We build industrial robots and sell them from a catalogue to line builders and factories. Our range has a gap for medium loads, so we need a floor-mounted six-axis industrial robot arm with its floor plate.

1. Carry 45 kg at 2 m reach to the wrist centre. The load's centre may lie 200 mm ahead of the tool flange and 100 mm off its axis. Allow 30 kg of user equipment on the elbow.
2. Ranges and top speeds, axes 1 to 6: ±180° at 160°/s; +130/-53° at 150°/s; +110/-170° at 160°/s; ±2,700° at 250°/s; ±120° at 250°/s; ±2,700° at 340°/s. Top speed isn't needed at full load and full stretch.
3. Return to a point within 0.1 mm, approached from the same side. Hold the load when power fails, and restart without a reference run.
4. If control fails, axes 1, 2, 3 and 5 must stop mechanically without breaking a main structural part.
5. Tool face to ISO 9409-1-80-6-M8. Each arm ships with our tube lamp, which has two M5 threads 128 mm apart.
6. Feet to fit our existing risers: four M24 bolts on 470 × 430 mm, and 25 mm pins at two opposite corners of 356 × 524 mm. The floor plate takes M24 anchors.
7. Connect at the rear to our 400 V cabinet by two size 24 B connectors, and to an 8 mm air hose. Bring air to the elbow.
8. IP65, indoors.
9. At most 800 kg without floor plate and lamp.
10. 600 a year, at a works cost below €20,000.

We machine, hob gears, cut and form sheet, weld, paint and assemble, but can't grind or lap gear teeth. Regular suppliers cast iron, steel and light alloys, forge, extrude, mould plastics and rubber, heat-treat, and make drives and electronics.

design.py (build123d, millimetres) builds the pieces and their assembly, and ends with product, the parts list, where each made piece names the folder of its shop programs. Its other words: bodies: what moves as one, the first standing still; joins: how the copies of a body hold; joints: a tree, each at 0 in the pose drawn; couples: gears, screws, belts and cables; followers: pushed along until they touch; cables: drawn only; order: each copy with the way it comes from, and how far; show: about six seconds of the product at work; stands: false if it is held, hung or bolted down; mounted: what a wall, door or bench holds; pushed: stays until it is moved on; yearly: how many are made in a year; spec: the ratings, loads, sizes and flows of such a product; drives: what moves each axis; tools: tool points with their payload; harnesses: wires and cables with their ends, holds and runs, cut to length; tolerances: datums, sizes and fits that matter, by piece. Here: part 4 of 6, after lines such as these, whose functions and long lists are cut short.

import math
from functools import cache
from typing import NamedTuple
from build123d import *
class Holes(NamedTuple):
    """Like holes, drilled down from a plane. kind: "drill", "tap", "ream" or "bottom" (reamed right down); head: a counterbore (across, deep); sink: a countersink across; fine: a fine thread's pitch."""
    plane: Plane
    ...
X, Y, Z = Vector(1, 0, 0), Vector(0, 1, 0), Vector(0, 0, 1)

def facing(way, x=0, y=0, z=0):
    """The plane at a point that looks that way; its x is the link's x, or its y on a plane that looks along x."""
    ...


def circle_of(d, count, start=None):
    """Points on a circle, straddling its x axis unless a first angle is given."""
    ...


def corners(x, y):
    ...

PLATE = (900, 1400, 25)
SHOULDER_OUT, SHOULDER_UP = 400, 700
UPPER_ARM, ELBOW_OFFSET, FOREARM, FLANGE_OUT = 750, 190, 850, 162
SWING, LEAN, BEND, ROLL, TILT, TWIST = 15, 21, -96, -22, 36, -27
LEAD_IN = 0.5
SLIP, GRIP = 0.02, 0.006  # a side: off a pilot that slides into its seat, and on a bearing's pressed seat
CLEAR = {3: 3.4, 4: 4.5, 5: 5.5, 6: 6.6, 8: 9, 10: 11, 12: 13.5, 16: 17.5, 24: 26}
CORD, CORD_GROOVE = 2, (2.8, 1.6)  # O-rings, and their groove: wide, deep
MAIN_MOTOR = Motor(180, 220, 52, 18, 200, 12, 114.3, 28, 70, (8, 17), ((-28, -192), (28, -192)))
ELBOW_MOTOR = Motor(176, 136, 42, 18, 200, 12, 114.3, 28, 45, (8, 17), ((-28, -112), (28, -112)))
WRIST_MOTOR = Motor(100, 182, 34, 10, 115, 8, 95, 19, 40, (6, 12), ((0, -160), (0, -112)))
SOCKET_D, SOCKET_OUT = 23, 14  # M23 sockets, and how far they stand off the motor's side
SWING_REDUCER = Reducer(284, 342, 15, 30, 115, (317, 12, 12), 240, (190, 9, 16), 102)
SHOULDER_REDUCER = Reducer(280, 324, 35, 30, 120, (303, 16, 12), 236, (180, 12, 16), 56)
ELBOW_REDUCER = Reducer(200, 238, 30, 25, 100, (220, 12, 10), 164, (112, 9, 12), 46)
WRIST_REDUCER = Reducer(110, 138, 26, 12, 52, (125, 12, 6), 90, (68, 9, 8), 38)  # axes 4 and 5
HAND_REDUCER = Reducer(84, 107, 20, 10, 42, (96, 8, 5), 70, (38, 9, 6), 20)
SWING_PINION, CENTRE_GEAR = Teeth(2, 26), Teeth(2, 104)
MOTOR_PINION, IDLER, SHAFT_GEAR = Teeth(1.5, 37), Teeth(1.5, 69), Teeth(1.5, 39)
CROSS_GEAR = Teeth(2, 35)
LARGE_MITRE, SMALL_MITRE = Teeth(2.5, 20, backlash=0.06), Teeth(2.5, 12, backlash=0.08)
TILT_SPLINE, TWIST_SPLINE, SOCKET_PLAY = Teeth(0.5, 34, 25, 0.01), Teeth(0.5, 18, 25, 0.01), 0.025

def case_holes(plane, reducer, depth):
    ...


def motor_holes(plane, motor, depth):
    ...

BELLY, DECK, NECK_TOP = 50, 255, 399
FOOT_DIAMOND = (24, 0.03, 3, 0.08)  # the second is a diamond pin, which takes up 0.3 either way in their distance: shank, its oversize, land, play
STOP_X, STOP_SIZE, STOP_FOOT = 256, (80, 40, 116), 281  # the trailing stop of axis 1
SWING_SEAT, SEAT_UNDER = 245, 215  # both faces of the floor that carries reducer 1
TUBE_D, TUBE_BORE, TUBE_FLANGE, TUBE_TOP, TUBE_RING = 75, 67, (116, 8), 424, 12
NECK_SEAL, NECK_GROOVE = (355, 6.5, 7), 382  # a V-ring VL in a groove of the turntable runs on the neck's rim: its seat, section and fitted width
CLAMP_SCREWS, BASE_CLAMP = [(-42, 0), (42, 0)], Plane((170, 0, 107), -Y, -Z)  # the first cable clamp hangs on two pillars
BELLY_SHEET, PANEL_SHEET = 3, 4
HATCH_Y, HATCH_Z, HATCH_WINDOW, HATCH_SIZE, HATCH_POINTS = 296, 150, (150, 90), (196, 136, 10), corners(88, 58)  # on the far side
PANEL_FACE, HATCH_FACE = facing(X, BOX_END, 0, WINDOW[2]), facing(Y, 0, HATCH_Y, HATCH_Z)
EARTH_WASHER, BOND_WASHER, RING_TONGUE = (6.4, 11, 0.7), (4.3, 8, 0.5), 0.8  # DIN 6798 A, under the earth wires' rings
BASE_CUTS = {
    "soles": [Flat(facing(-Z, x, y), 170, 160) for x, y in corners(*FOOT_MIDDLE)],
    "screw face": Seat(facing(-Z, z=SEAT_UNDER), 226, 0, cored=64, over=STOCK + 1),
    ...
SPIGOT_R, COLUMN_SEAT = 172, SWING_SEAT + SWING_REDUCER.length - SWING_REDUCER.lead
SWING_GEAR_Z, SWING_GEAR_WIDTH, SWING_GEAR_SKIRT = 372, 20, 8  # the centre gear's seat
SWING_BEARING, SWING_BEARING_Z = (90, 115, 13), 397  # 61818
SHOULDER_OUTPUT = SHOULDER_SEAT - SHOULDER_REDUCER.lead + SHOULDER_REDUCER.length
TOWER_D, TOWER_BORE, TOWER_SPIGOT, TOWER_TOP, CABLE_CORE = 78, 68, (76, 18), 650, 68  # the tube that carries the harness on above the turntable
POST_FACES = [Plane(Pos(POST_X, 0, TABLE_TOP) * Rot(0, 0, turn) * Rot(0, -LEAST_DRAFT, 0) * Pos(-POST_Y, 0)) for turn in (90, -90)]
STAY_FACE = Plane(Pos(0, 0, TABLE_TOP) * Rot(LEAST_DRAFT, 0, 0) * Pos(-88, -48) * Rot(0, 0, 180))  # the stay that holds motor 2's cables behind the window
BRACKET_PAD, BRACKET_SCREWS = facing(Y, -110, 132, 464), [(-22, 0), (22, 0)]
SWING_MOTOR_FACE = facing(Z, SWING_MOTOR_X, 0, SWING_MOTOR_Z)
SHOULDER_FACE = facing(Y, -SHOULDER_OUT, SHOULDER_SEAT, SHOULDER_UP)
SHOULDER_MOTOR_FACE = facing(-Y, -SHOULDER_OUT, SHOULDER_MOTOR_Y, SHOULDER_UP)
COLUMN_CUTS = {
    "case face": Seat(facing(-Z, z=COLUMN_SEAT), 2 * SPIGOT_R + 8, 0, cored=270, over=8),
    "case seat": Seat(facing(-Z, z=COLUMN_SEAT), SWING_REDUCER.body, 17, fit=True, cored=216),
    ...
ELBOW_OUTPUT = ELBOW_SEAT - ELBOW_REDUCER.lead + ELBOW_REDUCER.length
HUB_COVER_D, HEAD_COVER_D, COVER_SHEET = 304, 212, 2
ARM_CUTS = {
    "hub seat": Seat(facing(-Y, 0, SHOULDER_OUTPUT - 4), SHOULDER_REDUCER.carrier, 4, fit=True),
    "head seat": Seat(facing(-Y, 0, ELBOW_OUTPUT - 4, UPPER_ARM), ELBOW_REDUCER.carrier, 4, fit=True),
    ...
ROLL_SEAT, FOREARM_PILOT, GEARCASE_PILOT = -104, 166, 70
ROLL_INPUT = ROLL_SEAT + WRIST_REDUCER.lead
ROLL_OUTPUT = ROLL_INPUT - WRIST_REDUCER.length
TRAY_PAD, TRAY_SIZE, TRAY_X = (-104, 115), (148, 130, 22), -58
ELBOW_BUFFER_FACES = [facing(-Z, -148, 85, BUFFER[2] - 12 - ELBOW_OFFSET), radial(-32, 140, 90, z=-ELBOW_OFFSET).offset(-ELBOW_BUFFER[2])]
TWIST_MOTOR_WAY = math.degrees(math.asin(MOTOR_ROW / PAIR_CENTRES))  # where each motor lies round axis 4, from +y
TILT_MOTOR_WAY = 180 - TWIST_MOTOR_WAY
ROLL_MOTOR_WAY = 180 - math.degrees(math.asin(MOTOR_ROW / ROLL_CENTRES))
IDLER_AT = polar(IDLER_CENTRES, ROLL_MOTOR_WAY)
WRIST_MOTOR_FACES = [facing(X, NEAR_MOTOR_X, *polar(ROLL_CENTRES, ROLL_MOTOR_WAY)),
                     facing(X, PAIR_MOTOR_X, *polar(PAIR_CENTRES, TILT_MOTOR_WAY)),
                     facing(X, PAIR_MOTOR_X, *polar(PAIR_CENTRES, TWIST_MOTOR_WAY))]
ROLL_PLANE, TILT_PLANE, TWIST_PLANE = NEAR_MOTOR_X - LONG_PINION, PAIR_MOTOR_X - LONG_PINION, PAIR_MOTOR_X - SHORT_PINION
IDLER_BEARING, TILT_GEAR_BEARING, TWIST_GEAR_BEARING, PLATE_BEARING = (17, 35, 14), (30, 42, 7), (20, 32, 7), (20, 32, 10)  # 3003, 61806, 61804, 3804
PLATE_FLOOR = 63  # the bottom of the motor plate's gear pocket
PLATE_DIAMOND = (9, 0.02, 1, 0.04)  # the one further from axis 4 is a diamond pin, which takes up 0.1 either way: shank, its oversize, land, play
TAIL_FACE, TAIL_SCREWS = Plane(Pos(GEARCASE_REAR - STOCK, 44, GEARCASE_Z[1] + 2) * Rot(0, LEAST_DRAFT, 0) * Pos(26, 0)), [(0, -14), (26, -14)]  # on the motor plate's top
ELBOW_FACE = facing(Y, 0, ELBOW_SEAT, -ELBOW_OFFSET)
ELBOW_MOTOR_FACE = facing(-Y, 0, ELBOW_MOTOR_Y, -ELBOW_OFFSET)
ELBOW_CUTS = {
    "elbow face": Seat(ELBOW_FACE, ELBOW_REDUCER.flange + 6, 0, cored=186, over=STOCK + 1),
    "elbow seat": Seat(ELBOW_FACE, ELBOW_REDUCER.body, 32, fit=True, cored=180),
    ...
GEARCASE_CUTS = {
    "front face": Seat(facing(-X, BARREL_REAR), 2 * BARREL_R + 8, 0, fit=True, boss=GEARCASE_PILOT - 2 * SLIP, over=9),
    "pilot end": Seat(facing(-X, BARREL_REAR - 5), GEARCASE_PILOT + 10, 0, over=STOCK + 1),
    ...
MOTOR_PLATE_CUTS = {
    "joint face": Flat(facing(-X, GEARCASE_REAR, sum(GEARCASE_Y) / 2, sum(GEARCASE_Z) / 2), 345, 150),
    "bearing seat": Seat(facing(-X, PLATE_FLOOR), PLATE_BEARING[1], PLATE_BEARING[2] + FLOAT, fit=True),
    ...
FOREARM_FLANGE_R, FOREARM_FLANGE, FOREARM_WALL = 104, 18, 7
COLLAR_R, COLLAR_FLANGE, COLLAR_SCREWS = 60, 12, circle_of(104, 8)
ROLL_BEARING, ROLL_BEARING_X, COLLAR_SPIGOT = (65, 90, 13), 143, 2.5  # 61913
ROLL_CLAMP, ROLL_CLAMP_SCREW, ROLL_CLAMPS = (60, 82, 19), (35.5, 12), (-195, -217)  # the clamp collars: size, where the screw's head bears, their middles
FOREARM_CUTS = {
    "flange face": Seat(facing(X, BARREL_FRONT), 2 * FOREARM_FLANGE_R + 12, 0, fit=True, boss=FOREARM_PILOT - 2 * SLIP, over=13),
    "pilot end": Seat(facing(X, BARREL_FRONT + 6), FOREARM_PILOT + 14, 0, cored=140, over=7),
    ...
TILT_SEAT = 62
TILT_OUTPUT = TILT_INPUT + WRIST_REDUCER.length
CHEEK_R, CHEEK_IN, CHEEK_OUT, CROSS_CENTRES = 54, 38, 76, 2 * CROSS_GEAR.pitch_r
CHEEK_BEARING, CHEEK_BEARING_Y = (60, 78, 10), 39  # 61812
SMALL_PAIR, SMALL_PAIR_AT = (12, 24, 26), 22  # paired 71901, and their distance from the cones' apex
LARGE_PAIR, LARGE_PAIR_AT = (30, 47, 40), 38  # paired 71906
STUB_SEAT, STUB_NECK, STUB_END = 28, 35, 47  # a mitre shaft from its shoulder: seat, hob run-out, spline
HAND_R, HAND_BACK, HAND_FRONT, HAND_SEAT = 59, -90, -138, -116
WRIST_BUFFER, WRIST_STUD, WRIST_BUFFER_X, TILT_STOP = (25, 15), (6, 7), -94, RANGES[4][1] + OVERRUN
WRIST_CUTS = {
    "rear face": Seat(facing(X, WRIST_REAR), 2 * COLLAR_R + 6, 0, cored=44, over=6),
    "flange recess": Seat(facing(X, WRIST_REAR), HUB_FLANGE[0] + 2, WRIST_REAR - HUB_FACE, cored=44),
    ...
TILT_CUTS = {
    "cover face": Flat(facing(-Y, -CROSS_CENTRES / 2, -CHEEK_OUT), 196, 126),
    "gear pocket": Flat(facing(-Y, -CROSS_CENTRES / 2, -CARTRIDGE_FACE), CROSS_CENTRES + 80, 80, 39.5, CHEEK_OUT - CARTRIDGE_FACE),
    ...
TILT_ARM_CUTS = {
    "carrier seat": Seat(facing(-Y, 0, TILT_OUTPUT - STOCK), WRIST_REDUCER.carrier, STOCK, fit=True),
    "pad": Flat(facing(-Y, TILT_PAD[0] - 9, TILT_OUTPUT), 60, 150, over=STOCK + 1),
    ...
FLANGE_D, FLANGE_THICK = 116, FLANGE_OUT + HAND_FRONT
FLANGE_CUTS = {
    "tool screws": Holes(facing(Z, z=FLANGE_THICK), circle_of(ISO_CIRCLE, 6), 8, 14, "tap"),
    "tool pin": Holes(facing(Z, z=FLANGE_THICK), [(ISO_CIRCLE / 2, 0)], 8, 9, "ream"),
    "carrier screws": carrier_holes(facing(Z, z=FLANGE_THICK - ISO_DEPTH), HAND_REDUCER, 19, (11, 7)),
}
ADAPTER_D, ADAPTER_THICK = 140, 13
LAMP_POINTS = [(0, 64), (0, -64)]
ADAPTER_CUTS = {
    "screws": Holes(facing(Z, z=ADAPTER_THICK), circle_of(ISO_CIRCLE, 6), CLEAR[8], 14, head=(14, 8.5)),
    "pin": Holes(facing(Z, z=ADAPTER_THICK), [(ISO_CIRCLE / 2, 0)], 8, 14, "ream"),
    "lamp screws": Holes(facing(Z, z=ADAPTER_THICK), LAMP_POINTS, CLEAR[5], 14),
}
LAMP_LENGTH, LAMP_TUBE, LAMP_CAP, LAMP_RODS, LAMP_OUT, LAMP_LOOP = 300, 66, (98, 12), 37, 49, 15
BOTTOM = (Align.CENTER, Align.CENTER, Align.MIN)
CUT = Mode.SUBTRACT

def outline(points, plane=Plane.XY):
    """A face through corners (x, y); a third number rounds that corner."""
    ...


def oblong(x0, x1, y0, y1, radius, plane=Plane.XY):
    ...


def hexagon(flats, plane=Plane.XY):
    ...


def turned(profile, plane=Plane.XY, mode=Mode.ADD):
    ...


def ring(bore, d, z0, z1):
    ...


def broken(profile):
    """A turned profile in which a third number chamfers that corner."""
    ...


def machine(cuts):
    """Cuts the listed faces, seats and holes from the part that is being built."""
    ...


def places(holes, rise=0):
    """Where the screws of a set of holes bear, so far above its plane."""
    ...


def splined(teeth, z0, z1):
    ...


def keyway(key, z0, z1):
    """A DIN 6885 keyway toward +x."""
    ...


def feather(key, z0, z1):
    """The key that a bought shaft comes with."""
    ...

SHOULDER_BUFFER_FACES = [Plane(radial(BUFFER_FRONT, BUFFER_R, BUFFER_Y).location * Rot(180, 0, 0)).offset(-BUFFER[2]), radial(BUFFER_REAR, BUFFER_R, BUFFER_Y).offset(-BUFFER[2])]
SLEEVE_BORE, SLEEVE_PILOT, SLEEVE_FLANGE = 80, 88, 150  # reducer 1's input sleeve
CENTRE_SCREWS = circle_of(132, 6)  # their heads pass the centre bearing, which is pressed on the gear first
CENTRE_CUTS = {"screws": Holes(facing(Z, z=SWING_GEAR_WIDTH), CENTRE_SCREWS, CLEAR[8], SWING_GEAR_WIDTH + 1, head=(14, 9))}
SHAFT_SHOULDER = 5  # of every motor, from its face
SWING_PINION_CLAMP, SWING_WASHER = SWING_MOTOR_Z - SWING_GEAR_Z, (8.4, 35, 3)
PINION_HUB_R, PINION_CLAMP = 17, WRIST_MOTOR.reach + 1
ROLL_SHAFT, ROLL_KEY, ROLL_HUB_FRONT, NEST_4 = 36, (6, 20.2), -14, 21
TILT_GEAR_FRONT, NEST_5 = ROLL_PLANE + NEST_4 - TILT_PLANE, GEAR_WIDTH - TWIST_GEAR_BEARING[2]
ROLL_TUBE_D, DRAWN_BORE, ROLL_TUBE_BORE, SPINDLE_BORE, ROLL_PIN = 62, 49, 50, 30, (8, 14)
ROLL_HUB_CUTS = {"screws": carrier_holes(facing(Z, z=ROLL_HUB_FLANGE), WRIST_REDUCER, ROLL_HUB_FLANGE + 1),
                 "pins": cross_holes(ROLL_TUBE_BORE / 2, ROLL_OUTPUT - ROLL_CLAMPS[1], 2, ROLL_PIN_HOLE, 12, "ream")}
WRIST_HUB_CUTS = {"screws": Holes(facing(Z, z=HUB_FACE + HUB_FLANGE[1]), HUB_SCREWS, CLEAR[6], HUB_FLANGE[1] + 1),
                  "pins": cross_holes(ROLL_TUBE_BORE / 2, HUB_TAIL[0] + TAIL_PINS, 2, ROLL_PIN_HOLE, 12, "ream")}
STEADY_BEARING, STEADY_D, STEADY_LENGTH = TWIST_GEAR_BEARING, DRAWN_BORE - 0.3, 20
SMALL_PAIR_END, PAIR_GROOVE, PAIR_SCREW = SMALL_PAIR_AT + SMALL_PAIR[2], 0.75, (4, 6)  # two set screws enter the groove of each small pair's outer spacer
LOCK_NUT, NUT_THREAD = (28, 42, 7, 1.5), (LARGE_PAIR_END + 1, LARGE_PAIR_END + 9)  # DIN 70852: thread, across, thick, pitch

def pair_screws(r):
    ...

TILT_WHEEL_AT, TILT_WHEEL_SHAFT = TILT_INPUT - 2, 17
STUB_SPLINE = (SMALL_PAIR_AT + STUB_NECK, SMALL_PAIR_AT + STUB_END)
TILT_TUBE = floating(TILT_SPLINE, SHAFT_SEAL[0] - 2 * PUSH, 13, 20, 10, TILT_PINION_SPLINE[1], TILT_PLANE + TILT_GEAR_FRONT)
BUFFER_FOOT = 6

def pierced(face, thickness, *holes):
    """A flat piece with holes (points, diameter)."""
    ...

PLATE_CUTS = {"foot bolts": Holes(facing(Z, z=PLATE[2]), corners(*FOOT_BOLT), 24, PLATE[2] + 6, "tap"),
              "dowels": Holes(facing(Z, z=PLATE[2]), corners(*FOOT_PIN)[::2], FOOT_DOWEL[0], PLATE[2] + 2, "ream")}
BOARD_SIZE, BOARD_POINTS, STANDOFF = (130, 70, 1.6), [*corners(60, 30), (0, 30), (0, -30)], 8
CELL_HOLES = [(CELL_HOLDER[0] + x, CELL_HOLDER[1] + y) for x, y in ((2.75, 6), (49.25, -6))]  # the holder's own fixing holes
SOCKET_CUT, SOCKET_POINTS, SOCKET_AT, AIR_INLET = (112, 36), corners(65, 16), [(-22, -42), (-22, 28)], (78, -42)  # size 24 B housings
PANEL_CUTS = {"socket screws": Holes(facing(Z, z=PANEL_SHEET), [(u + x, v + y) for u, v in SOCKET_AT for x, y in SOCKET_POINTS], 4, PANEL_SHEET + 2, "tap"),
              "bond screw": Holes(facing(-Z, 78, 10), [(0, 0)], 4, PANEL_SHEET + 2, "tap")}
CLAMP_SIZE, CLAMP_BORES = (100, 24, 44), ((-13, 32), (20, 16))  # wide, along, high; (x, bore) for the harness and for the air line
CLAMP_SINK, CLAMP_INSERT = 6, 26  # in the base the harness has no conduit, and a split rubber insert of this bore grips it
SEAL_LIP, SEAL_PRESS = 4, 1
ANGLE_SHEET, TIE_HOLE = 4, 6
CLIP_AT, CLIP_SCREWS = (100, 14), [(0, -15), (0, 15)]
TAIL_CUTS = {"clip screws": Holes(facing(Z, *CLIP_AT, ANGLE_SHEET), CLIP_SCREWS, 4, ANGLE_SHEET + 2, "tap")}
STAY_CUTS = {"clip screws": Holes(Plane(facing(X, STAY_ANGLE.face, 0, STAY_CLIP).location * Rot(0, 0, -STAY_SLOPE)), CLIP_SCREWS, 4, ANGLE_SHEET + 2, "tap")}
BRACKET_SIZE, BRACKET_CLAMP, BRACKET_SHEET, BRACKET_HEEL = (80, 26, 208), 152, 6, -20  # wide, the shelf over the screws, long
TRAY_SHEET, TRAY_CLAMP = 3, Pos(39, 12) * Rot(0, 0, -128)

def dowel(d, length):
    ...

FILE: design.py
def diamond_pin(d, length, shank, press, land, play):
    """A locating pin with a round p6 shank, tight in an H7 hole. Its head bears on two lands, toward +y and -y, and is free along x."""
    half = [(land / 2, -d / 2), (d / 3, 0), (land / 2, d / 2)]
    with BuildPart() as part:
        add(dowel(d - play, length))
        extrude(outline(half + [(-x, -y) for x, y in half]), length, mode=Mode.INTERSECT)
        turned(broken([(0, 0), ((d + press) / 2, 0, LEAD_IN), ((d + press) / 2, shank), (0, shank)]))
    return part.part

@cache
def make_screw_plug():
    with BuildPart() as part:
        turned(broken([(0, -10.5), (6, -10.5, 0.6), (6, 0), (8.5, 0), (8.5, 4.5, LEAD_IN), (0, 4.5)]))
        extrude(hexagon(6, Plane.XY.offset(4.5)), -7, mode=CUT)
    return part.part


@cache
def make_taper_plug():
    """It seals in its thread, whose taper isn't drawn"""
    with BuildPart() as part:
        turned(broken([(0, -10), (6, -10, 0.6), (6, 0), (0, 0)]))
        extrude(hexagon(6), -5, mode=CUT)
    return part.part


def make_hexagon_plug():
    with BuildPart() as part:
        turned(broken([(0, -10.5), (6, -10.5, 0.6), (6, 0), (8.5, 0), (8.5, 4.5), (0, 4.5)]))
        extrude(hexagon(13, Plane.XY.offset(4.5)), 6)
    return part.part


def make_lock_nut():
    bore, d, high, _ = LOCK_NUT
    with BuildPart() as part:
        turned([(bore / 2, 0), (18, 0), (d / 2, 1.5), (d / 2, high), (bore / 2, high)])
        with PolarLocations(d / 2, 4):
            Box(5, 6, high, align=BOTTOM, mode=CUT)
    return part.part


CLAMP_SLIT = 2
ROLL_CLAMP_HEAD = facing(Y, *ROLL_CLAMP_SCREW)
ROLL_CLAMP_THREAD = Holes(facing(Y, ROLL_CLAMP_SCREW[0], -CLAMP_SLIT / 2), [(0, 0)], 8, 28)


@cache
def make_roll_clamp():
    bore, d, wide = ROLL_CLAMP
    with BuildPart() as part:
        turned(broken([(bore / 2, -wide / 2), (d / 2, -wide / 2, 1), (d / 2, wide / 2, 1), (bore / 2, wide / 2)]))
        extrude(oblong(0, d, -CLAMP_SLIT / 2, CLAMP_SLIT / 2, 0), wide, both=True, mode=CUT)
        machine({"head": Holes(ROLL_CLAMP_HEAD.offset(20), [(0, 0)], CLEAR[8], 20 + ROLL_CLAMP_SCREW[1] - CLAMP_SLIT / 2, head=(13.5, 20)), "thread": ROLL_CLAMP_THREAD})
    return part.part


@cache
def make_standoff():
    with BuildPart() as part:
        extrude(hexagon(5.5), STANDOFF)
        turned(ring(0, 3, -5, 0))
        turned(ring(0, 3, 2, STANDOFF), mode=CUT)
    return part.part


@cache
def o_ring(bore):
    with BuildPart() as part:
        Torus((bore + CORD) / 2, CORD / 2)
    return part.part


@cache
def lip_seal(bore, d, width):
    """Its back is z = 0; its open side, toward +z, faces the grease."""
    with BuildPart() as part:
        turned([(bore / 2 + 1, 0), (d / 2, 0), (d / 2, width), (d / 2 - 1.5, width), (d / 2 - 1.5, 1.5), (bore / 2 + 2.2, 1.5), (bore / 2 + 2, width - 1), (bore / 2 + 0.6, width - 1), (bore / 2 - 0.2, width - 2)])
    return part.part


def make_neck_seal():
    """It is stretched by a tenth onto its seat. Its back is z = 0, and its lip presses toward +z."""
    seat, section, wide = NECK_SEAL
    with BuildPart() as part:
        turned([(seat / 2 + r, z) for r, z in ((-0.3, 0), (section, 0), (section, 3.2), (2.2, 4.2), (section + 0.5, wide - 0.8), (section, wide + 0.2), (-0.3, 5.2))])
    return part.part


def make_bore_cap():
    """Keeps the grease of reducer 6 behind the flange; its rubber jacket is 0.25 over the bore."""
    r = HAND_REDUCER.bore / 2 + 0.125
    with BuildPart() as part:
        turned(broken([(r - 1.5, 0), (r, 0, LEAD_IN), (r, 4), (0, 4), (0, 2.5), (r - 1.5, 2.5)]))
    return part.part


def ball_rows(size):
    """A bearing's pitch radius, its balls' radius and where its rows lie."""
    bore, d, width = size
    return (bore + d) / 4, 0.14 * (d - bore), [width / 2] if width < 0.7 * (d - bore) else [(d - bore) / 5, width - (d - bore) / 5]


@cache
def bearing_ring(size, outer):
    pitch, ball, rows = ball_rows(size)
    with BuildPart() as part:
        seat, land = size[outer] / 2, pitch + (0.6 if outer else -0.6) * ball
        turned(broken([(seat, 0, 0.4), (seat, size[2], 0.4), (land, size[2]), (land, 0)]))
        with Locations(*((0, 0, z) for z in rows)):
            Torus(pitch, ball, mode=CUT)
        if outer and size is SMALL_PAIR:
            turned(ring(2 * (seat - PAIR_GROOVE), 2 * seat + 1, (size[2] - PAIR_SCREW[0]) / 2, (size[2] + PAIR_SCREW[0]) / 2), mode=CUT)
    return part.part


@cache
def bearing_cage(size):
    """The balls in their cage, drawn as the ring that they sweep"""
    pitch, ball, rows = ball_rows(size)
    with BuildPart() as part:
        turned(ring(2 * pitch - ball / 2, 2 * pitch + ball / 2, 0.4, size[2] - 0.4))
        with Locations(*((0, 0, z) for z in rows)):
            Torus(pitch, ball - 0.01)
    return part.part


MOTOR_SHIELD, MOTOR_BEARING_WIDTH = 22, 12


def motor_rooms(motor):
    """Inside a motor: its bore's radius, and where the stator begins and ends, the brake begins and the rear shield begins"""
    shield = MOTOR_SHIELD + MOTOR_BEARING_WIDTH - motor.length
    return 0.4 * motor.square, -motor.flange - 4, shield + motor.length / 6 + 4, shield + motor.length / 6, shield


def pilot_length(motor):
    return 3.95 if motor is WRIST_MOTOR else 4.95


def motor_seal_bore(motor):
    return round(motor.pilot) - 24


@cache
def motor_case(motor):
    half, (bore, *_, shield) = motor.square / 2, motor_rooms(motor)
    flute, body_end = motor.circle / 2 / math.sqrt(2) - motor.screw - 1, motor.cap - motor.length
    with BuildPart() as part:
        extrude(outline(broken([(x, y, 0.07 * motor.square) for x, y in corners(half, half)])), -motor.flange)
        machine({"screws": Holes(Plane.XY, circle_of(motor.circle, 4), CLEAR[motor.screw], motor.flange)})
        turned(broken([(0, 0), (motor.pilot / 2 - SLIP, 0), (motor.pilot / 2 - SLIP, pilot_length(motor), LEAD_IN), (0, pilot_length(motor))]))
        # the frame, fluted at its corners for the screws
        side = [(half - 1, 4 - flute, 2), (half - 1, flute - 4, 2), (half - 5, flute), (flute, flute, motor.screw * 0.8), (flute, half - 5)]
        extrude(outline([(*tuple(Vector(p[0], p[1]).rotate(Axis.Z, 90 * k))[:2], *p[2:]) for k in range(4) for p in side], Plane.XY.offset(-motor.flange)), body_end + motor.flange)
        # the encoder's cap
        if motor is WRIST_MOTOR:
            extrude(outline(broken([(x, y, 28) for x, y in corners(half - 1.5, half - 1.5)]), Plane.XY.offset(body_end)), -motor.cap)
            fillet(part.edges().group_by(Axis.Z)[0], 4)
        else:
            turned([(0, body_end), (half - 4, body_end), (half - 4, body_end - 8), (half - 7, body_end - 8), (half - 9, -motor.length, 12), (0, -motor.length)])
            extrude(oblong(-46, 46, -17, 17, 6, facing(X, half - 1, 0, motor.sockets[0][1])), -26)
            for x, y in circle_of(2 * half - 30, 4):
                turned(ring(8.5, 13, 0, 6), facing(Z, x, y, -motor.length), CUT)
        for y, z in motor.sockets:
            turned(ring(0, SOCKET_D, -3, SOCKET_OUT), facing(X, half, y, z))
        seat, seal = motor.shaft / 2 + 14, motor_seal_bore(motor) + CORD
        turned([(0, 6), (motor.shaft / 2 + 2.05, 6), (motor.shaft / 2 + 2.05, -2), (seat, -2), (seat, -motor.flange - 4), (bore, -motor.flange - 4), (bore, shield), (seat, shield),
                (seat, MOTOR_SHIELD - motor.length), (34, MOTOR_SHIELD - motor.length), (34, 4 - motor.length), (0, 4 - motor.length)], mode=CUT)
        turned(ring(seal - CORD_GROOVE[0], seal + CORD_GROOVE[0], pilot_length(motor) - CORD_GROOVE[1], 6), mode=CUT)
    return part.part


@cache
def motor_stator(motor):
    bore, front, rear, *_ = motor_rooms(motor)
    with BuildPart() as part:
        turned([(0.64 * bore, rear, 3), (bore - 3, rear, 3), (bore - 3, rear + 8), (bore, rear + 8), (bore, front - 9), (bore - 3, front - 9), (bore - 3, front - 1, 3), (0.64 * bore, front - 1, 3),
                (0.64 * bore, front - 9), (0.6 * bore, front - 9), (0.6 * bore, rear + 8), (0.64 * bore, rear + 8)])
    return part.part


@cache
def motor_rotor(motor):
    (bore, front, rear, _, shield), r = motor_rooms(motor), motor.shaft / 2
    end = 3 if motor is WRIST_MOTOR else 4
    with BuildPart() as part:
        turned(broken([(0, 10 - motor.length), (5, 10 - motor.length), (5, MOTOR_SHIELD + 0.5 - motor.length), (r + 2, MOTOR_SHIELD + 0.5 - motor.length), (r + 2, shield), (r + 4, shield),
                       (r + 4, rear + 8), (0.6 * bore - 0.7, rear + 8), (0.6 * bore - 0.7, front - 9), (r + 4, front - 9), (r + 4, -2 - MOTOR_BEARING_WIDTH), (r + 2, -2 - MOTOR_BEARING_WIDTH),
                       (r + 2, SHAFT_SHOULDER), (r, SHAFT_SHOULDER), (r, motor.reach, LEAD_IN), (end, motor.reach), (end, motor.reach - 18), (0, motor.reach - 18)]))
        feather(motor.key, SHAFT_SHOULDER + 4, motor.reach - 3)
    return part.part


@cache
def motor_bearing(motor):
    bore, d = motor.shaft + 4, motor.shaft + 28
    with BuildPart() as part:
        turned(ring(bore, d, 0, MOTOR_BEARING_WIDTH))
        for z in (0, MOTOR_BEARING_WIDTH - 1):
            turned(ring(bore + 7, d - 7, z, z + 1), mode=CUT)
    return part.part


@cache
def motor_brake(motor):
    bore, _, _, front, shield = motor_rooms(motor)
    with BuildPart() as part:
        turned(ring(motor.shaft + 8.2, 1.7 * bore, shield, front))
        turned(ring(1.3 * bore, 2 * bore, front - 7, front - 4), mode=CUT)
        turned(ring(0, motor.shaft + 30, shield, shield + 1), mode=CUT)
    return part.part


@cache
def make_encoder():
    with BuildPart() as part:
        turned([(5.05, 0), (32, 0), (32, -3), (24, -3), (24, -15), (0, -15), (0, -12.5), (5.05, -12.5)])
    return part.part


PLUG_AXIS, PLUG_REACH = 16, 48


@cache
def make_angled_plug():
    """An M23 plug: z = 0 is the socket's mouth, and the cable leaves toward +x."""
    with BuildPart() as part:
        turned([(0, 0), (SOCKET_D / 2, 0), (SOCKET_D / 2, -10), (14, -10), (14, 2), (12.5, 2), (12.5, PLUG_AXIS + 13, 7), (0, PLUG_AXIS + 13)])
        turned([(0, 0), (11, 0), (11, 30), (12.5, 30), (12.5, PLUG_REACH - 5), (8, PLUG_REACH), (0, PLUG_REACH)], facing(X, 0, 0, PLUG_AXIS))
    return part.part


RING_PINS, ECCENTRIC = 24, 1


def reducer_rooms(reducer):
    """Where a reducer's carrier begins, where its discs begin and end, its pins' radius, its posts' circle and their radius."""
    start = 16 if reducer.length >= 100 else 1
    span, middle = reducer.length - start, (reducer.bore + reducer.carrier) / 4
    return start, start + 0.22 * span, start + 0.6 * span, 0.02 * reducer.carrier, middle - 0.015 * reducer.carrier, 0.1 * (reducer.carrier - reducer.bore)


def main_bearings(reducer):
    """The size of the two angular-contact bearings that carry the link, and where they stand."""
    start, low, high, *_ = reducer_rooms(reducer)
    return (reducer.carrier + 0.06, (reducer.carrier + reducer.body) / 2, low - start), (start, high)


@cache
def reducer_case(reducer):
    _, low, high, pin, *_ = reducer_rooms(reducer)
    (across, count, thread), (size, rows) = reducer.case_screws, main_bearings(reducer)
    r, inner = reducer.body / 2 - SLIP, reducer.carrier / 2 + 0.05
    with BuildPart() as part:
        turned(broken([(inner, 0), (r, 0, 1), (r, reducer.lead), (reducer.flange / 2, reducer.lead), (reducer.flange / 2, reducer.lead + reducer.thick),
                       (r, reducer.lead + reducer.thick), (r, reducer.length - 6, 1), (inner, reducer.length - 6)]))
        for z in rows:
            turned(ring(0, size[1], z, z + size[2]), mode=CUT)
        turned(ring(reducer.body - 2 * CORD_GROOVE[1], reducer.flange, reducer.lead - 6 - CORD_GROOVE[0] / 2, reducer.lead - 6 + CORD_GROOVE[0] / 2), mode=CUT)
        with Locations(*((x, y, low + 0.05) for x, y in circle_of(2 * inner, RING_PINS))):
            Cylinder(pin, high - low - 0.1, align=BOTTOM)
        machine({"screws": Holes(facing(Z, z=reducer.lead + reducer.thick), circle_of(across, count), CLEAR[thread], reducer.thick + 1)})
    return part.part


def carrier_threads(reducer):
    across, count, thread = reducer.carrier_screws
    return Holes(facing(Z, z=reducer.length), circle_of(across, count), thread, 1.75 * thread)


def face_ring(reducer):
    """The mean diameter of the O-ring on a carrier's face, between its bore and its screws."""
    across, _, thread = reducer.carrier_screws
    return round((reducer.bore + across - CLEAR[thread]) / 2)


@cache
def reducer_carrier(reducer):
    start, low, high, _, circle, post = reducer_rooms(reducer)
    spots = circle_of(2 * circle, 6)
    with BuildPart() as part:
        turned(ring(reducer.bore, reducer.carrier - 2 * SLIP, start, low))
        turned(broken([(reducer.bore / 2, high), (reducer.carrier / 2 - SLIP, high), (reducer.carrier / 2 - SLIP, reducer.length, LEAD_IN), (reducer.bore / 2, reducer.length)]))
        with Locations(*((x, y, low) for x, y in (spots[::2] if start > 1 else spots))):
            Cylinder(post, high - low, align=BOTTOM)
        if start > 1:
            with Locations(*((x, y, start) for x, y in spots[1::2])):
                Cylinder(post - 2, high + 5 - start, align=BOTTOM, mode=CUT)
        turned(ring(face_ring(reducer) - CORD_GROOVE[0], face_ring(reducer) + CORD_GROOVE[0], reducer.length - CORD_GROOVE[1], reducer.length), mode=CUT)
        machine({"screws": carrier_threads(reducer)})
    return part.part


@cache
def reducer_disc(reducer):
    _, low, high, pin, circle, post = reducer_rooms(reducer)
    r = reducer.carrier / 2 - pin - ECCENTRIC - 0.3
    with BuildPart() as part:
        with BuildSketch(Plane((ECCENTRIC, 0, 0))):
            Circle(r)
            with PolarLocations(r + pin, RING_PINS - 1):
                Circle(pin + 2 * ECCENTRIC, mode=CUT)
            with Locations(*circle_of(2 * circle, 6)):
                Circle(post + ECCENTRIC + 0.02, mode=CUT)
            Circle(reducer.bore / 2 + 1.1 + ECCENTRIC, mode=CUT)
        extrude(amount=(high - low) / 2 - 0.3)
    return part.part


@cache
def reducer_crank(reducer):
    """A crankshaft with its planet gear, drawn at the pitch circle."""
    start, low, high, _, circle, post = reducer_rooms(reducer)
    gear = circle - reducer.bore / 2
    with BuildPart() as part:
        turned([(0, 3), (gear, 3), (gear, start - 2), (post - 2, start - 2), (post - 2, low), (post, low), (post, high), (post - 2, high), (post - 2, high + 5), (0, high + 5)])
    return part.part


def input_profile(reducer, bore, start, end):
    _, low, high, *_ = reducer_rooms(reducer)
    r = reducer.bore / 2
    return [(bore / 2, start), (r - 0.03, start), (r - 0.03, low + 0.03), (r + 1, low + 0.03), (r + 1, high - 0.03), (r - 0.03, high - 0.03), (r - 0.03, end), (bore / 2, end)]


SLEEVE_TOP = COLUMN_SEAT + SWING_REDUCER.lead - SWING_GEAR_Z
SLEEVE_THREADS = Holes(facing(-Z, z=SLEEVE_TOP), CENTRE_SCREWS, 8, 11)


def make_swing_input():
    with BuildPart() as part:
        turned(input_profile(SWING_REDUCER, SLEEVE_BORE, SLEEVE_TOP, 90))
        turned(ring(SLEEVE_BORE, SLEEVE_FLANGE, SLEEVE_TOP, -1))
        turned(ring(SLEEVE_BORE, SLEEVE_PILOT - 2 * SLIP, SLEEVE_TOP - 4, SLEEVE_TOP))
        machine({"screws": SLEEVE_THREADS})
    return part.part


def keyed_input(reducer, motor, face):
    """The input gear on a motor's shaft; face is where the motor's flange lies."""
    with BuildPart() as part:
        turned(input_profile(reducer, motor.shaft, face + SHAFT_SHOULDER + 1, reducer.length - 25))
        keyway(motor.key, face, face + motor.reach)
    return part.part


def make_roll_input():
    seat, end = ROLL_INPUT - ROLL_PLANE - ROLL_HUB_FRONT, ROLL_INPUT - ROLL_PLANE - NEST_4 + 3
    with BuildPart() as part:
        turned(input_profile(WRIST_REDUCER, 24, seat, WRIST_REDUCER.length - 6))
        turned(ring(24, 44, seat, seat + 5))
        turned(broken([(12, end), (ROLL_SHAFT / 2, end, LEAD_IN), (ROLL_SHAFT / 2, seat), (12, seat)]))
        feather(ROLL_KEY, end + 3, seat - 3)
    return part.part


def splined_input(reducer, start, bore):
    with BuildPart() as part:
        turned(input_profile(reducer, 2 * TWIST_SPLINE.hub_r, start, start + STUB_END))
        turned(ring(0, bore, start, start + STUB_NECK), mode=CUT)
        splined(TWIST_SPLINE, start + STUB_NECK, start + STUB_END)
    return part.part


@cache
def make_wrist_buffer():
    d, long = WRIST_STUD
    with BuildPart() as part:
        turned([(0, -long), (d / 2, -long), (d / 2, 0), (WRIST_BUFFER[0] / 2, 0), (WRIST_BUFFER[0] / 2, WRIST_BUFFER[1], 1.5), (0, WRIST_BUFFER[1])])
    return part.part


@cache
def make_clamp():
    """A twin clamp; its bores run along y. Its two halves, which close over the lines, are drawn as one"""
    wide, along, high = CLAMP_SIZE
    with BuildPart() as part:
        extrude(oblong(-wide / 2, wide / 2, -along / 2, along / 2, 6), high)
        machine({"screws": Holes(facing(Z, z=high), CLAMP_SCREWS, CLEAR[6], high + 1, head=(11, CLAMP_SINK))})
        for x, d in CLAMP_BORES:
            turned([(0, -along / 2), (d / 2 + 2, -along / 2), (d / 2, 3 - along / 2), (d / 2, along / 2 - 3), (d / 2 + 2, along / 2), (0, along / 2)], facing(Y, x, 0, high / 2), CUT)
    return part.part


SOCKET_HIGH, SOCKET_BACK, AIR_FITTING = 28, 14, (18, 16)


@cache
def make_panel_socket():
    with BuildPart() as part:
        extrude(oblong(-70, 70, -22, 22, 3), 4)
        extrude(oblong(-59, 59, -21, 21, 4), SOCKET_HIGH)
        extrude(oblong(-54, 54, -17, 17, 3), -SOCKET_BACK)
        extrude(oblong(-54, 54, -17, 17, 3, Plane.XY.offset(SOCKET_HIGH)), -12, mode=CUT)
        machine({"screws": Holes(facing(Z, z=4), SOCKET_POINTS, CLEAR[4], 5)})
    return part.part


@cache
def make_panel_plug():
    with BuildPart() as part:
        extrude(oblong(-60, 60, -21.5, 21.5, 6), 56, taper=3)
        fillet(part.edges().group_by(Axis.Z)[-1], 2.5)
        extrude(oblong(-54, 54, -17, 17, 3), -12)
        extrude(hexagon(34, Plane.XY.offset(56)), 8)
        turned([(11, 64), (16, 64), (16, 82, 4), (11, 82)])
    return part.part


@cache
def make_air_fitting():
    """A bulkhead push-in fitting; its collar stands on z = 0."""
    with BuildPart() as part:
        turned(ring(0, 16, -AIR_FITTING[0], AIR_FITTING[1]))
        extrude(hexagon(20), 5)
        Hole(3)
    return part.part


def make_drain_plug():
    """Its thread stands on z = 0; water leaves by the cross hole and a membrane in its head."""
    with BuildPart() as part:
        turned(ring(0, 16, 0, 10))
        extrude(hexagon(20), -6)
        turned(ring(0, 9, -4.5, 10), mode=CUT)
        turned(ring(0, 3, -12, 12), facing(Y, z=-2.5), CUT)
    return part.part


@cache
def make_fitting_nut():
    with BuildPart() as part:
        extrude(hexagon(20), -5)
        Hole(8)
    return part.part


UNION_LENGTH, UNION_HIGH, CLIP_FOOT = 44, 13, 4


def make_air_union():
    with BuildPart() as part:
        turned(broken([(3, -UNION_LENGTH / 2), (8, -UNION_LENGTH / 2, 1.5), (8, UNION_LENGTH / 2, 1.5), (3, UNION_LENGTH / 2)]))
    return part.part


@cache
def make_union_clip():
    with BuildPart() as part:
        extrude(oblong(-12, 12, -20, 20, 2), CLIP_FOOT)
        extrude(oblong(-12, 12, -10.5, 10.5, 2), UNION_HIGH + 11)
        machine({"screws": Holes(facing(Z, z=CLIP_FOOT), CLIP_SCREWS, CLEAR[4], CLIP_FOOT + 1)})
        turned(ring(0, 16, -12, 12), facing(X, z=UNION_HIGH), CUT)
    return part.part


def make_position_board():
    return pierced(oblong(-BOARD_SIZE[0] / 2, BOARD_SIZE[0] / 2, -BOARD_SIZE[1] / 2, BOARD_SIZE[1] / 2, 0), BOARD_SIZE[2], (BOARD_POINTS, 3.2), (CELL_HOLES, 2.6))


LAMP_FOOT = Holes(facing(-Z), LAMP_POINTS, 5, 9)


def make_lamp_tube():
    """The lamp lies along y: its tube, four guard rods and its foot."""
    with BuildPart() as part:
        with BuildSketch(facing(Y, z=LAMP_OUT)):
            Circle(LAMP_TUBE / 2)
            with Locations(*corners(LAMP_RODS, LAMP_RODS)):
                Circle(5)
            for angle in (45, -45):
                Rectangle(2 * math.sqrt(2) * LAMP_RODS, 3, rotation=angle)
        extrude(amount=LAMP_LENGTH / 2, both=True)
        for side in (1, -1):
            turned(ring(0, 40, -8, 0), facing(side * Y, 0, side * LAMP_LENGTH / 2, LAMP_OUT), CUT)
        extrude(oblong(-20, 20, -72, 72, 6), LAMP_OUT - 24)
        machine({"screws": LAMP_FOOT})
    return part.part


@cache
def make_lamp_cap():
    with BuildPart() as part:
        with BuildSketch():
            Circle(LAMP_CAP[0] / 2)
            with Locations(*corners(LAMP_RODS, LAMP_RODS)):
                Circle(10)
        extrude(amount=LAMP_CAP[1])
        turned(broken([(0, -8), (20, -8), (20, LAMP_CAP[1] + 6, 2), (0, LAMP_CAP[1] + 6)]))
        with PolarLocations(33, 8, 22.5):
            Box(28, 3, LAMP_CAP[1] + 4, align=BOTTOM)
        # a wire loop at each corner, to hang it by
        with Locations((0, 0, LAMP_CAP[1] / 2)), PolarLocations(math.sqrt(2) * LAMP_RODS + LAMP_LOOP - 2, 4, 45):
            Torus(LAMP_LOOP, 2)
    return part.part


# ================================================================ where the links lie

COLUMN = Pos(0, 0, PLATE[2])
BASE = COLUMN * Rot(0, 0, -SWING)
ARM = COLUMN * Pos(-SHOULDER_OUT, 0, SHOULDER_UP) * Rot(0, -LEAN, 0)
ELBOW = ARM * Pos(0, 0, UPPER_ARM) * Rot(0, 90 + BEND, 0) * Pos(0, 0, ELBOW_OFFSET)
ROLLED = ELBOW * Rot(ROLL, 0, 0)
WRIST = ROLLED * Pos(-FOREARM, 0, 0)
HAND = WRIST * Rot(0, TILT, 0)
TOOL = HAND * facing(-X, HAND_FRONT).location * Rot(0, 0, -TWIST)


def on(frame, plane, turn=0):
    return frame * plane.location * Rot(0, 0, turn)


def point(frame, x=0, y=0, z=0):
    return [round(v, 3) for v in (frame * Pos(x, y, z)).position]


def way(frame, direction=Z):
    return [round(v, 6) for v in (frame * Pos(direction)).position - frame.position]


def meshing(turn, teeth, mate, toward):
    """How a gear must be turned to mesh with one that is turned so; it lies that way from the other."""
    return toward + 180 + 180 / mate.count - (turn - toward) * teeth.count / mate.count


# gears in mesh
IDLER_TURN = meshing(0, SHAFT_GEAR, IDLER, ROLL_MOTOR_WAY)
PINION_TURNS = [meshing(IDLER_TURN, IDLER, MOTOR_PINION, ROLL_MOTOR_WAY), *(meshing(ROLL, SHAFT_GEAR, MOTOR_PINION, a) for a in (TILT_MOTOR_WAY, TWIST_MOTOR_WAY))]
INNER_TURN = 180 / SMALL_MITRE.count + TILT
OUTER_TURN = meshing(INNER_TURN, CROSS_GEAR, CROSS_GEAR, 180)
APEX = on(WRIST, facing(X))
CROSS = [on(HAND, facing(-Y), INNER_TURN), on(HAND, facing(-Y, -CROSS_CENTRES), OUTER_TURN)]
CARTRIDGES = [on(WRIST, facing(-Y)), on(HAND, facing(-Y, -CROSS_CENTRES))]
TWIST_WHEEL = on(HAND, facing(-X, -CROSS_CENTRES), 180 / SMALL_MITRE.count - OUTER_TURN)
TILT_WHEEL = on(WRIST, facing(Y), 180 / LARGE_MITRE.count)
IDLER_PLACE = on(ELBOW, facing(X, ROLL_PLANE, *IDLER_AT), IDLER_TURN)

# motors, from axis 1 to axis 6
MOTORS = [MAIN_MOTOR, MAIN_MOTOR, ELBOW_MOTOR, WRIST_MOTOR, WRIST_MOTOR, WRIST_MOTOR]
MOTOR_SEATS = [on(frame, face) * Rot(180, 0, 0) for frame, face in zip([COLUMN] * 2 + [ELBOW] * 4, [SWING_MOTOR_FACE, SHOULDER_MOTOR_FACE, ELBOW_MOTOR_FACE, *WRIST_MOTOR_FACES])]
MOTOR_AT = [seat * Rot(0, 0, 90 * (motor is WRIST_MOTOR)) for seat, motor in zip(MOTOR_SEATS, MOTORS)]
ROTOR_AT = [seat * Rot(0, 0, -turn) for seat, turn in zip(MOTOR_SEATS, [meshing(0, CENTRE_GEAR, SWING_PINION, 0), 0, 0, *PINION_TURNS])]
PLUG_TURNS = [(150, 150), (30, 30), (120, 120), (-125, -125), (-125, -125), (-90, -55)]  # signal, power
PLUG_AT = [on(place, facing(X, motor.square / 2 + SOCKET_OUT, y, z), turn) for place, motor, turns in zip(MOTOR_AT, MOTORS, PLUG_TURNS) for (y, z), turn in zip(motor.sockets, turns)]

# reducers, from axis 1 to axis 6
REDUCERS = [SWING_REDUCER, SHOULDER_REDUCER, ELBOW_REDUCER, WRIST_REDUCER, WRIST_REDUCER, HAND_REDUCER]
CASE_AT = [on(frame, face.offset(-reducer.lead)) for reducer, (frame, face) in zip(REDUCERS, [
    (COLUMN, facing(-Z, z=COLUMN_SEAT)), (COLUMN, SHOULDER_FACE), (ELBOW, ELBOW_FACE), (ELBOW, facing(-X, ROLL_SEAT)), (WRIST, facing(Y, 0, TILT_SEAT)), (HAND, facing(-X, HAND_SEAT))])]
CARRIER_AT = [on(frame, face.offset(-reducer.length)) for reducer, (frame, face) in zip(REDUCERS, [
    (BASE, facing(-Z, z=SWING_SEAT)), (ARM, facing(Y, 0, SHOULDER_OUTPUT)), (ARM, facing(Y, 0, ELBOW_OUTPUT, UPPER_ARM)), (ROLLED, facing(-X, ROLL_OUTPUT)),
    (HAND, facing(Y, 0, TILT_OUTPUT)), (TOOL, Plane.XY)])]

BELLY_AT = BASE * Pos(0, 0, BELLY)
HATCH = on(BASE, facing(-Y, 0, HATCH_Y + HATCH_SIZE[2], HATCH_Z))
BOARD = HATCH * Pos(0, 0, HATCH_SIZE[2] + STANDOFF)
PANEL = on(BASE, PANEL_FACE)
POSTS = [on(COLUMN, face) for face in POST_FACES]
TAIL = on(ELBOW, TAIL_FACE)
HARNESS_SEAL = on(COLUMN, facing(-Z, z=TOWER_TOP + SEAL_LIP), 90)
BRACKET = on(COLUMN, BRACKET_PAD, -90)
EARTH = on(BASE, BASE_CUTS["earth screw"].plane)
BOND = on(PANEL, PANEL_CUTS["bond screw"].plane)
TRAY = ELBOW * Pos(TRAY_X, 0, TRAY_PAD[1])
COVER = on(HAND, facing(-Y, 0, -CHEEK_OUT))
ADAPTER_AT = TOOL * Pos(0, 0, FLANGE_THICK)
LAMP = ADAPTER_AT * Pos(0, 0, ADAPTER_THICK)
CLAMP_AT = [on(BASE, BASE_CLAMP), on(BRACKET, facing(X, BRACKET_SIZE[1], 0, BRACKET_CLAMP), 90),
            *(on(ARM, holes.plane) for holes in ARM_CUTS["clamp screws"]), TRAY * TRAY_CLAMP * Pos(0, 0, TRAY_SHEET)]
UNION_CLIP = TAIL * Pos(*CLIP_AT, ANGLE_SHEET)
STAY = on(COLUMN, STAY_FACE)
WINDOW_CLIP = on(STAY, STAY_CUTS["clip screws"].plane)
UNION_AT = on(UNION_CLIP, facing(X, z=UNION_HIGH))
STUB_ENDS = [TILT_WHEEL * Pos(0, 0, TILT_WHEEL_AT + STUB_END), *(place * Pos(0, 0, STUB_SPLINE[1]) for place in (*CROSS, TWIST_WHEEL, APEX))]
BUFFER_AT = [*(on(COLUMN, holes.plane) for holes in COLUMN_CUTS["buffer screws"]), *(on(ARM, face) for face in SHOULDER_BUFFER_FACES), *(on(ELBOW, face) for face in ELBOW_BUFFER_FACES)]
STOP_AT = BASE * Pos(STOP_X, 0, STOP_FOOT)
ROLL_HUB_AT = on(ROLLED, facing(-X, ROLL_OUTPUT))
ROLL_CLAMP_AT = [on(ROLLED, facing(-X, x)) for x in ROLL_CLAMPS]
ROLL_PIN_AT = [on(frame, holes.plane.offset(4.5 - ROLL_PIN[1])) for frame, cuts in ((APEX, WRIST_HUB_CUTS), (ROLL_HUB_AT, ROLL_HUB_CUTS)) for holes in cuts["pins"]]
STEADY = on(ROLLED, facing(X, TILT_TUBE.front + TILT_TUBE.length / 2))
PAIR_SCREW_AT = [on(frame, holes.plane) for frame in (APEX, *CARTRIDGES) for holes in pair_screws(SMALL_PAIR[1] / 2 - PAIR_GROOVE + PAIR_SCREW[1])]


def over(frame, holes, rise=0):
    return [frame * place for place in places(holes, rise)]


def raised(frames, rise):
    return [frame * Pos(0, 0, rise) for frame in frames]


def pin_pair(frame, holes, rise):
    """Where two locating pins stand, each with its x along the line between them."""
    (x0, y0), (x1, y1) = holes.points
    return [place * Rot(0, 0, math.degrees(math.atan2(y1 - y0, x1 - x0))) for place in over(frame, holes, rise)]


FOOT_DOWEL_AT, FOOT_DIAMOND_AT = pin_pair(BASE, PLATE_CUTS["dowels"], -PLATE[2] - FOOT_DIAMOND[0])
PLATE_DIAMOND_AT, PLATE_DOWEL_AT = pin_pair(ELBOW, GEARCASE_CUTS["dowels"], -PLATE_DIAMOND[0])


def round_case(axis):
    reducer = REDUCERS[axis - 1]
    return over(CASE_AT[axis - 1], case_holes(Plane.XY, reducer, 0), reducer.lead + reducer.thick)


def round_motor(*axes):
    return [place for axis in axes for place in over(MOTOR_AT[axis - 1], motor_holes(facing(-Z), MOTORS[axis - 1], 0), MOTORS[axis - 1].flange)]


def on_clamps(*numbers):
    return [CLAMP_AT[k - 1] * Pos(x, y, CLAMP_SIZE[2] - CLAMP_SINK) for k in numbers for x, y in CLAMP_SCREWS]


# All are class 12.9, tightened to torque (that of class 8.8 where they hold aluminium) and set in medium threadlocker, which also seals the through threads; it isn't listed as a join
SCREWS = {  # ISO 4762: thread, length, the body that they go with, where they bear
    "Centre gear screw": (8, 20, "swing input", over(COLUMN * Pos(0, 0, SWING_GEAR_Z), CENTRE_CUTS["screws"], -9)),
    "Swing case screw": (12, 50, "column", round_case(1)),
    "Swing carrier screw": (16, 55, "base", over(BASE, BASE_CUTS["carrier screws"])),
    "Tube screw": (6, 20, "base", over(BASE, BASE_CUTS["tube screws"], TUBE_FLANGE[1])),
    "Earth screw": (6, 12, "base", raised([EARTH], EARTH_WASHER[2] + RING_TONGUE)),
    "Bond screw": (4, 6, "base", raised([BOND], BOND_WASHER[2] + RING_TONGUE)),
    "Belly screw": (6, 12, "base", over(BASE, BASE_CUTS["belly screws"], BELLY_SHEET)),
    "Board screw": (3, 6, "base", [BOARD * Pos(x, y, BOARD_SIZE[2]) for x, y in BOARD_POINTS]),

    "Base clamp screw": (6, 50, "base", on_clamps(1)),
    "Panel screw": (6, 16, "base", over(BASE, BASE_CUTS["panel screws"], PANEL_SHEET)),
    "Hatch screw": (6, 20, "base", over(BASE, BASE_CUTS["hatch screws"], HATCH_SIZE[2])),
    "Socket screw": (4, 8, "base", over(PANEL, PANEL_CUTS["socket screws"], 4)),
    "Swing motor screw": (12, 35, "column", round_motor(1)),
    "Swing pinion screw": (8, 20, "swing rotor", raised(ROTOR_AT[:1], SWING_PINION_CLAMP + SWING_WASHER[2])),
    "Swing buffer screw": (8, 20, "column", raised(BUFFER_AT[:2], BUFFER_FOOT + 2)),
    "Post screw": (6, 16, "column", [place for holes in COLUMN_CUTS["post screws"] for place in over(COLUMN, holes, ANGLE_SHEET)]),
    "Stay screw": (6, 16, "column", over(COLUMN, COLUMN_CUTS["stay screws"], ANGLE_SHEET)),
    "Window clip screw": (4, 8, "column", over(STAY, STAY_CUTS["clip screws"], CLIP_FOOT)),
    "Bracket screw": (8, 16, "column", over(COLUMN, COLUMN_CUTS["bracket screws"], BRACKET_SHEET)),
    "Column clamp screw": (6, 55, "column", on_clamps(2)),
    "Shoulder case screw": (12, 50, "column", round_case(2)),
    "Shoulder carrier screw": (16, 50, "upper arm", over(ARM, ARM_CUTS["hub screws"])),
    "Shoulder motor screw": (12, 35, "column", round_motor(2)),
    "Shoulder buffer screw": (8, 20, "upper arm", raised(BUFFER_AT[2:4], BUFFER_FOOT + 2)),
    "Arm cover screw": (6, 12, "upper arm", over(ARM, ARM_CUTS["hub cover screws"], COVER_SHEET) + over(ARM, ARM_CUTS["head cover screws"], COVER_SHEET)),
    "Arm clamp screw": (6, 50, "upper arm", on_clamps(3, 4)),
    "Elbow case screw": (10, 40, "forearm", round_case(3)),
    "Elbow carrier screw": (12, 40, "upper arm", over(ARM, ARM_CUTS["head screws"])),
    "Elbow motor screw": (12, 35, "forearm", round_motor(3)),
    "Elbow buffer screw": (8, 20, "forearm", raised(BUFFER_AT[4:], BUFFER_FOOT + 2)),
    "Blanking screw": (8, 12, "forearm", over(ELBOW, ELBOW_CUTS["block screw"]) + over(ELBOW, ELBOW_CUTS["accessory hole"])),
    "Roll case screw": (6, 25, "forearm", round_case(4)),
    "Roll hub screw": (8, 25, "wrist", over(ROLL_HUB_AT, ROLL_HUB_CUTS["screws"])),
    "Roll clamp screw": (8, 25, "wrist", [on(frame, ROLL_CLAMP_HEAD) for frame in ROLL_CLAMP_AT]),
    "Gearcase screw": (8, 25, "forearm", over(ELBOW, GEARCASE_CUTS["screws"], -2)),
    "Idler screw": (8, 45, "forearm", raised([IDLER_PLACE], IDLER_BEARING[2] + 2)),
    "Short plate screw": (6, 35, "forearm", over(ELBOW, MOTOR_PLATE_CUTS["near screws"], -8)),
    "Long plate screw": (6, 70, "forearm", over(ELBOW, MOTOR_PLATE_CUTS["pair screws"], -20)),
    "Wrist motor screw": (8, 25, "forearm", round_motor(4, 5, 6)),
    "Roll pinion screw": (6, 16, "roll rotor", raised(ROTOR_AT[3:4], PINION_CLAMP + 2)),
    "Tilt pinion screw": (6, 16, "tilt rotor", raised(ROTOR_AT[4:5], PINION_CLAMP + 2)),
    "Twist pinion screw": (6, 16, "twist rotor", raised(ROTOR_AT[5:], PINION_CLAMP + 2)),
    "Tray screw": (6, 12, "forearm", over(ELBOW, ELBOW_CUTS["tray screws"], TRAY_SHEET)),
    "Tray clamp screw": (6, 50, "forearm", on_clamps(5)),
    "Tail screw": (6, 16, "forearm", over(ELBOW, MOTOR_PLATE_CUTS["bracket screws"], ANGLE_SHEET)),
    "Clip screw": (4, 8, "forearm", over(TAIL, TAIL_CUTS["clip screws"], CLIP_FOOT)),
    "Forearm screw": (8, 35, "forearm", [p * Rot(180, 0, 0) for p in over(ELBOW, FOREARM_CUTS["flange screws"], -FOREARM_FLANGE)]),
    "Collar screw": (6, 25, "forearm", [p * Rot(180, 0, 0) for p in over(ELBOW, FOREARM_CUTS["collar screws"], -COLLAR_FLANGE)]),
    "Wrist hub screw": (6, 16, "wrist", over(APEX, WRIST_HUB_CUTS["screws"])),
    "Tilt case screw": (6, 25, "wrist", round_case(5)),
    "Tilt arm screw": (8, 20, "hand", over(HAND, TILT_ARM_CUTS["carrier screws"], -8) + over(HAND, TILT_ARM_CUTS["pad screws"], -8)),
    "Twist case screw": (5, 20, "hand", round_case(6)),
    "Tilt wheel screw": (4, 8, "tilt input", raised(STUB_ENDS[:1], 1)),
    "Inner cross screw": (4, 8, "inner cross shaft", raised(STUB_ENDS[1:2], 1)),
    "Outer cross screw": (4, 8, "outer cross shaft", raised(STUB_ENDS[2:3], 1)),
    "Twist wheel screw": (4, 8, "twist input", raised(STUB_ENDS[3:4], 1)),
    "Coupling screw": (4, 8, "twist shaft", raised(STUB_ENDS[4:], 1)),
    "Flange screw": (6, 20, "flange", over(TOOL, FLANGE_CUTS["carrier screws"], -7)),
    "Adapter screw": (8, 16, "flange", over(ADAPTER_AT, ADAPTER_CUTS["screws"], -8.5)),
    "Lamp screw": (5, 20, "flange", over(LAMP, LAMP_FOOT, ADAPTER_THICK)),
}
WASHED = ("Gearcase screw", "Short plate screw", "Long plate screw", "Wrist motor screw", "Forearm screw", "Collar screw")  # they bear on aluminium
BUTTONS = ("Swing buffer screw", "Shoulder buffer screw", "Elbow buffer screw")  # ISO 7380: their low heads leave the buffers more stroke
GREASE_PLUGS = [("upper arm", ARM, ARM_CUTS["hub grease hole"]), ("upper arm", ARM, ARM_CUTS["head grease hole"]),
                ("forearm", ELBOW, ELBOW_CUTS["grease hole"]), ("forearm", ELBOW, GEARCASE_CUTS["grease hole"]), ("hand", HAND, TILT_ARM_CUTS["grease hole"])]
TAPER_PLUGS = [(body, over(frame, holes, -1)[0]) for body, frame, sets in (
    ("column", COLUMN, [*COLUMN_CUTS["fill and vent"], COLUMN_CUTS["drain"]]), ("base", BASE, [BASE_CUTS["drain"]]),
    ("forearm", ELBOW, [ELBOW_CUTS["drain"], GEARCASE_CUTS["drain"], *FOREARM_CUTS["key holes"]]), ("wrist", WRIST, [WRIST_CUTS["drain"]]), ("hand", HAND, [TILT_CUTS["grease hole"]])) for holes in sets]
BEARINGS = {  # size, catalogue name, and for each copy: its place, then the body of the inner and of the outer ring, each with the seat that it is pressed on, if any
    # The pinion's force stands still on the centre bearing's outer ring, so that floats in its H7 seat; reducer 1 locates the gear.
    "Centre bearing": (SWING_BEARING, "ball bearing 61818", [(COLUMN * Pos(0, 0, SWING_BEARING_Z), "swing input", "Centre gear-1", "column", None)]),
    "Idler bearing": (IDLER_BEARING, "double-row ball bearing 3003", [(IDLER_PLACE, "forearm", "Idler pin-1", "idler", "Idler-1")]),
    "Tilt gear bearing": (TILT_GEAR_BEARING, "ball bearing 61806", [(on(ELBOW, facing(X, ROLL_PLANE + NEST_4)), "tilt shaft", "Tilt gear-1", "roll input", None)]),
    "Twist gear bearing": (TWIST_GEAR_BEARING, "ball bearing 61804", [(on(ELBOW, facing(X, TILT_PLANE + NEST_5)), "twist shaft", "Twist gear-1", "tilt shaft", None)]),
    "Plate bearing": (PLATE_BEARING, "double-row angular-contact bearing 3804", [(on(ELBOW, facing(X, PLATE_FLOOR)), "twist shaft", "Twist gear-1", "forearm", None)]),
    "Steady bearing": (STEADY_BEARING, "sealed ball bearing 61804-2RS", [(STEADY, "tilt shaft", None, "wrist", "Steady ring-1")]),
    "Collar bearing": (ROLL_BEARING, "sealed ball bearing 61913-2RS", [(APEX * Pos(0, 0, ROLL_BEARING_X), "wrist", "Wrist hub-1", "forearm", None)]),
    "Pinion bearing": (LARGE_PAIR, "paired angular-contact bearing 71906 with matched spacers", [(APEX * Pos(0, 0, LARGE_PAIR_AT), "tilt shaft", "Tilt pinion-1", "wrist", None)]),
    "Mitre bearing": (SMALL_PAIR, "paired angular-contact bearing 71901 with matched spacers, the outer one grooved", [
        (APEX * Pos(0, 0, SMALL_PAIR_AT), "twist shaft", "Twist mitre-1", "tilt shaft", None),
        (CROSS[0] * Pos(0, 0, SMALL_PAIR_AT), "inner cross shaft", "Twist mitre-2", "wrist", None),
        (CROSS[1] * Pos(0, 0, SMALL_PAIR_AT), "outer cross shaft", "Twist mitre-3", "hand", None)]),
    "Cheek bearing": (CHEEK_BEARING, "sealed ball bearing 61812-2RS", [(CARTRIDGES[0] * Pos(0, 0, CHEEK_BEARING_Y), "wrist", "Wrist body-1", "hand", "Tilt housing-1")]),
}


def copies(piece, frames):
    return [frame * piece for frame in frames]
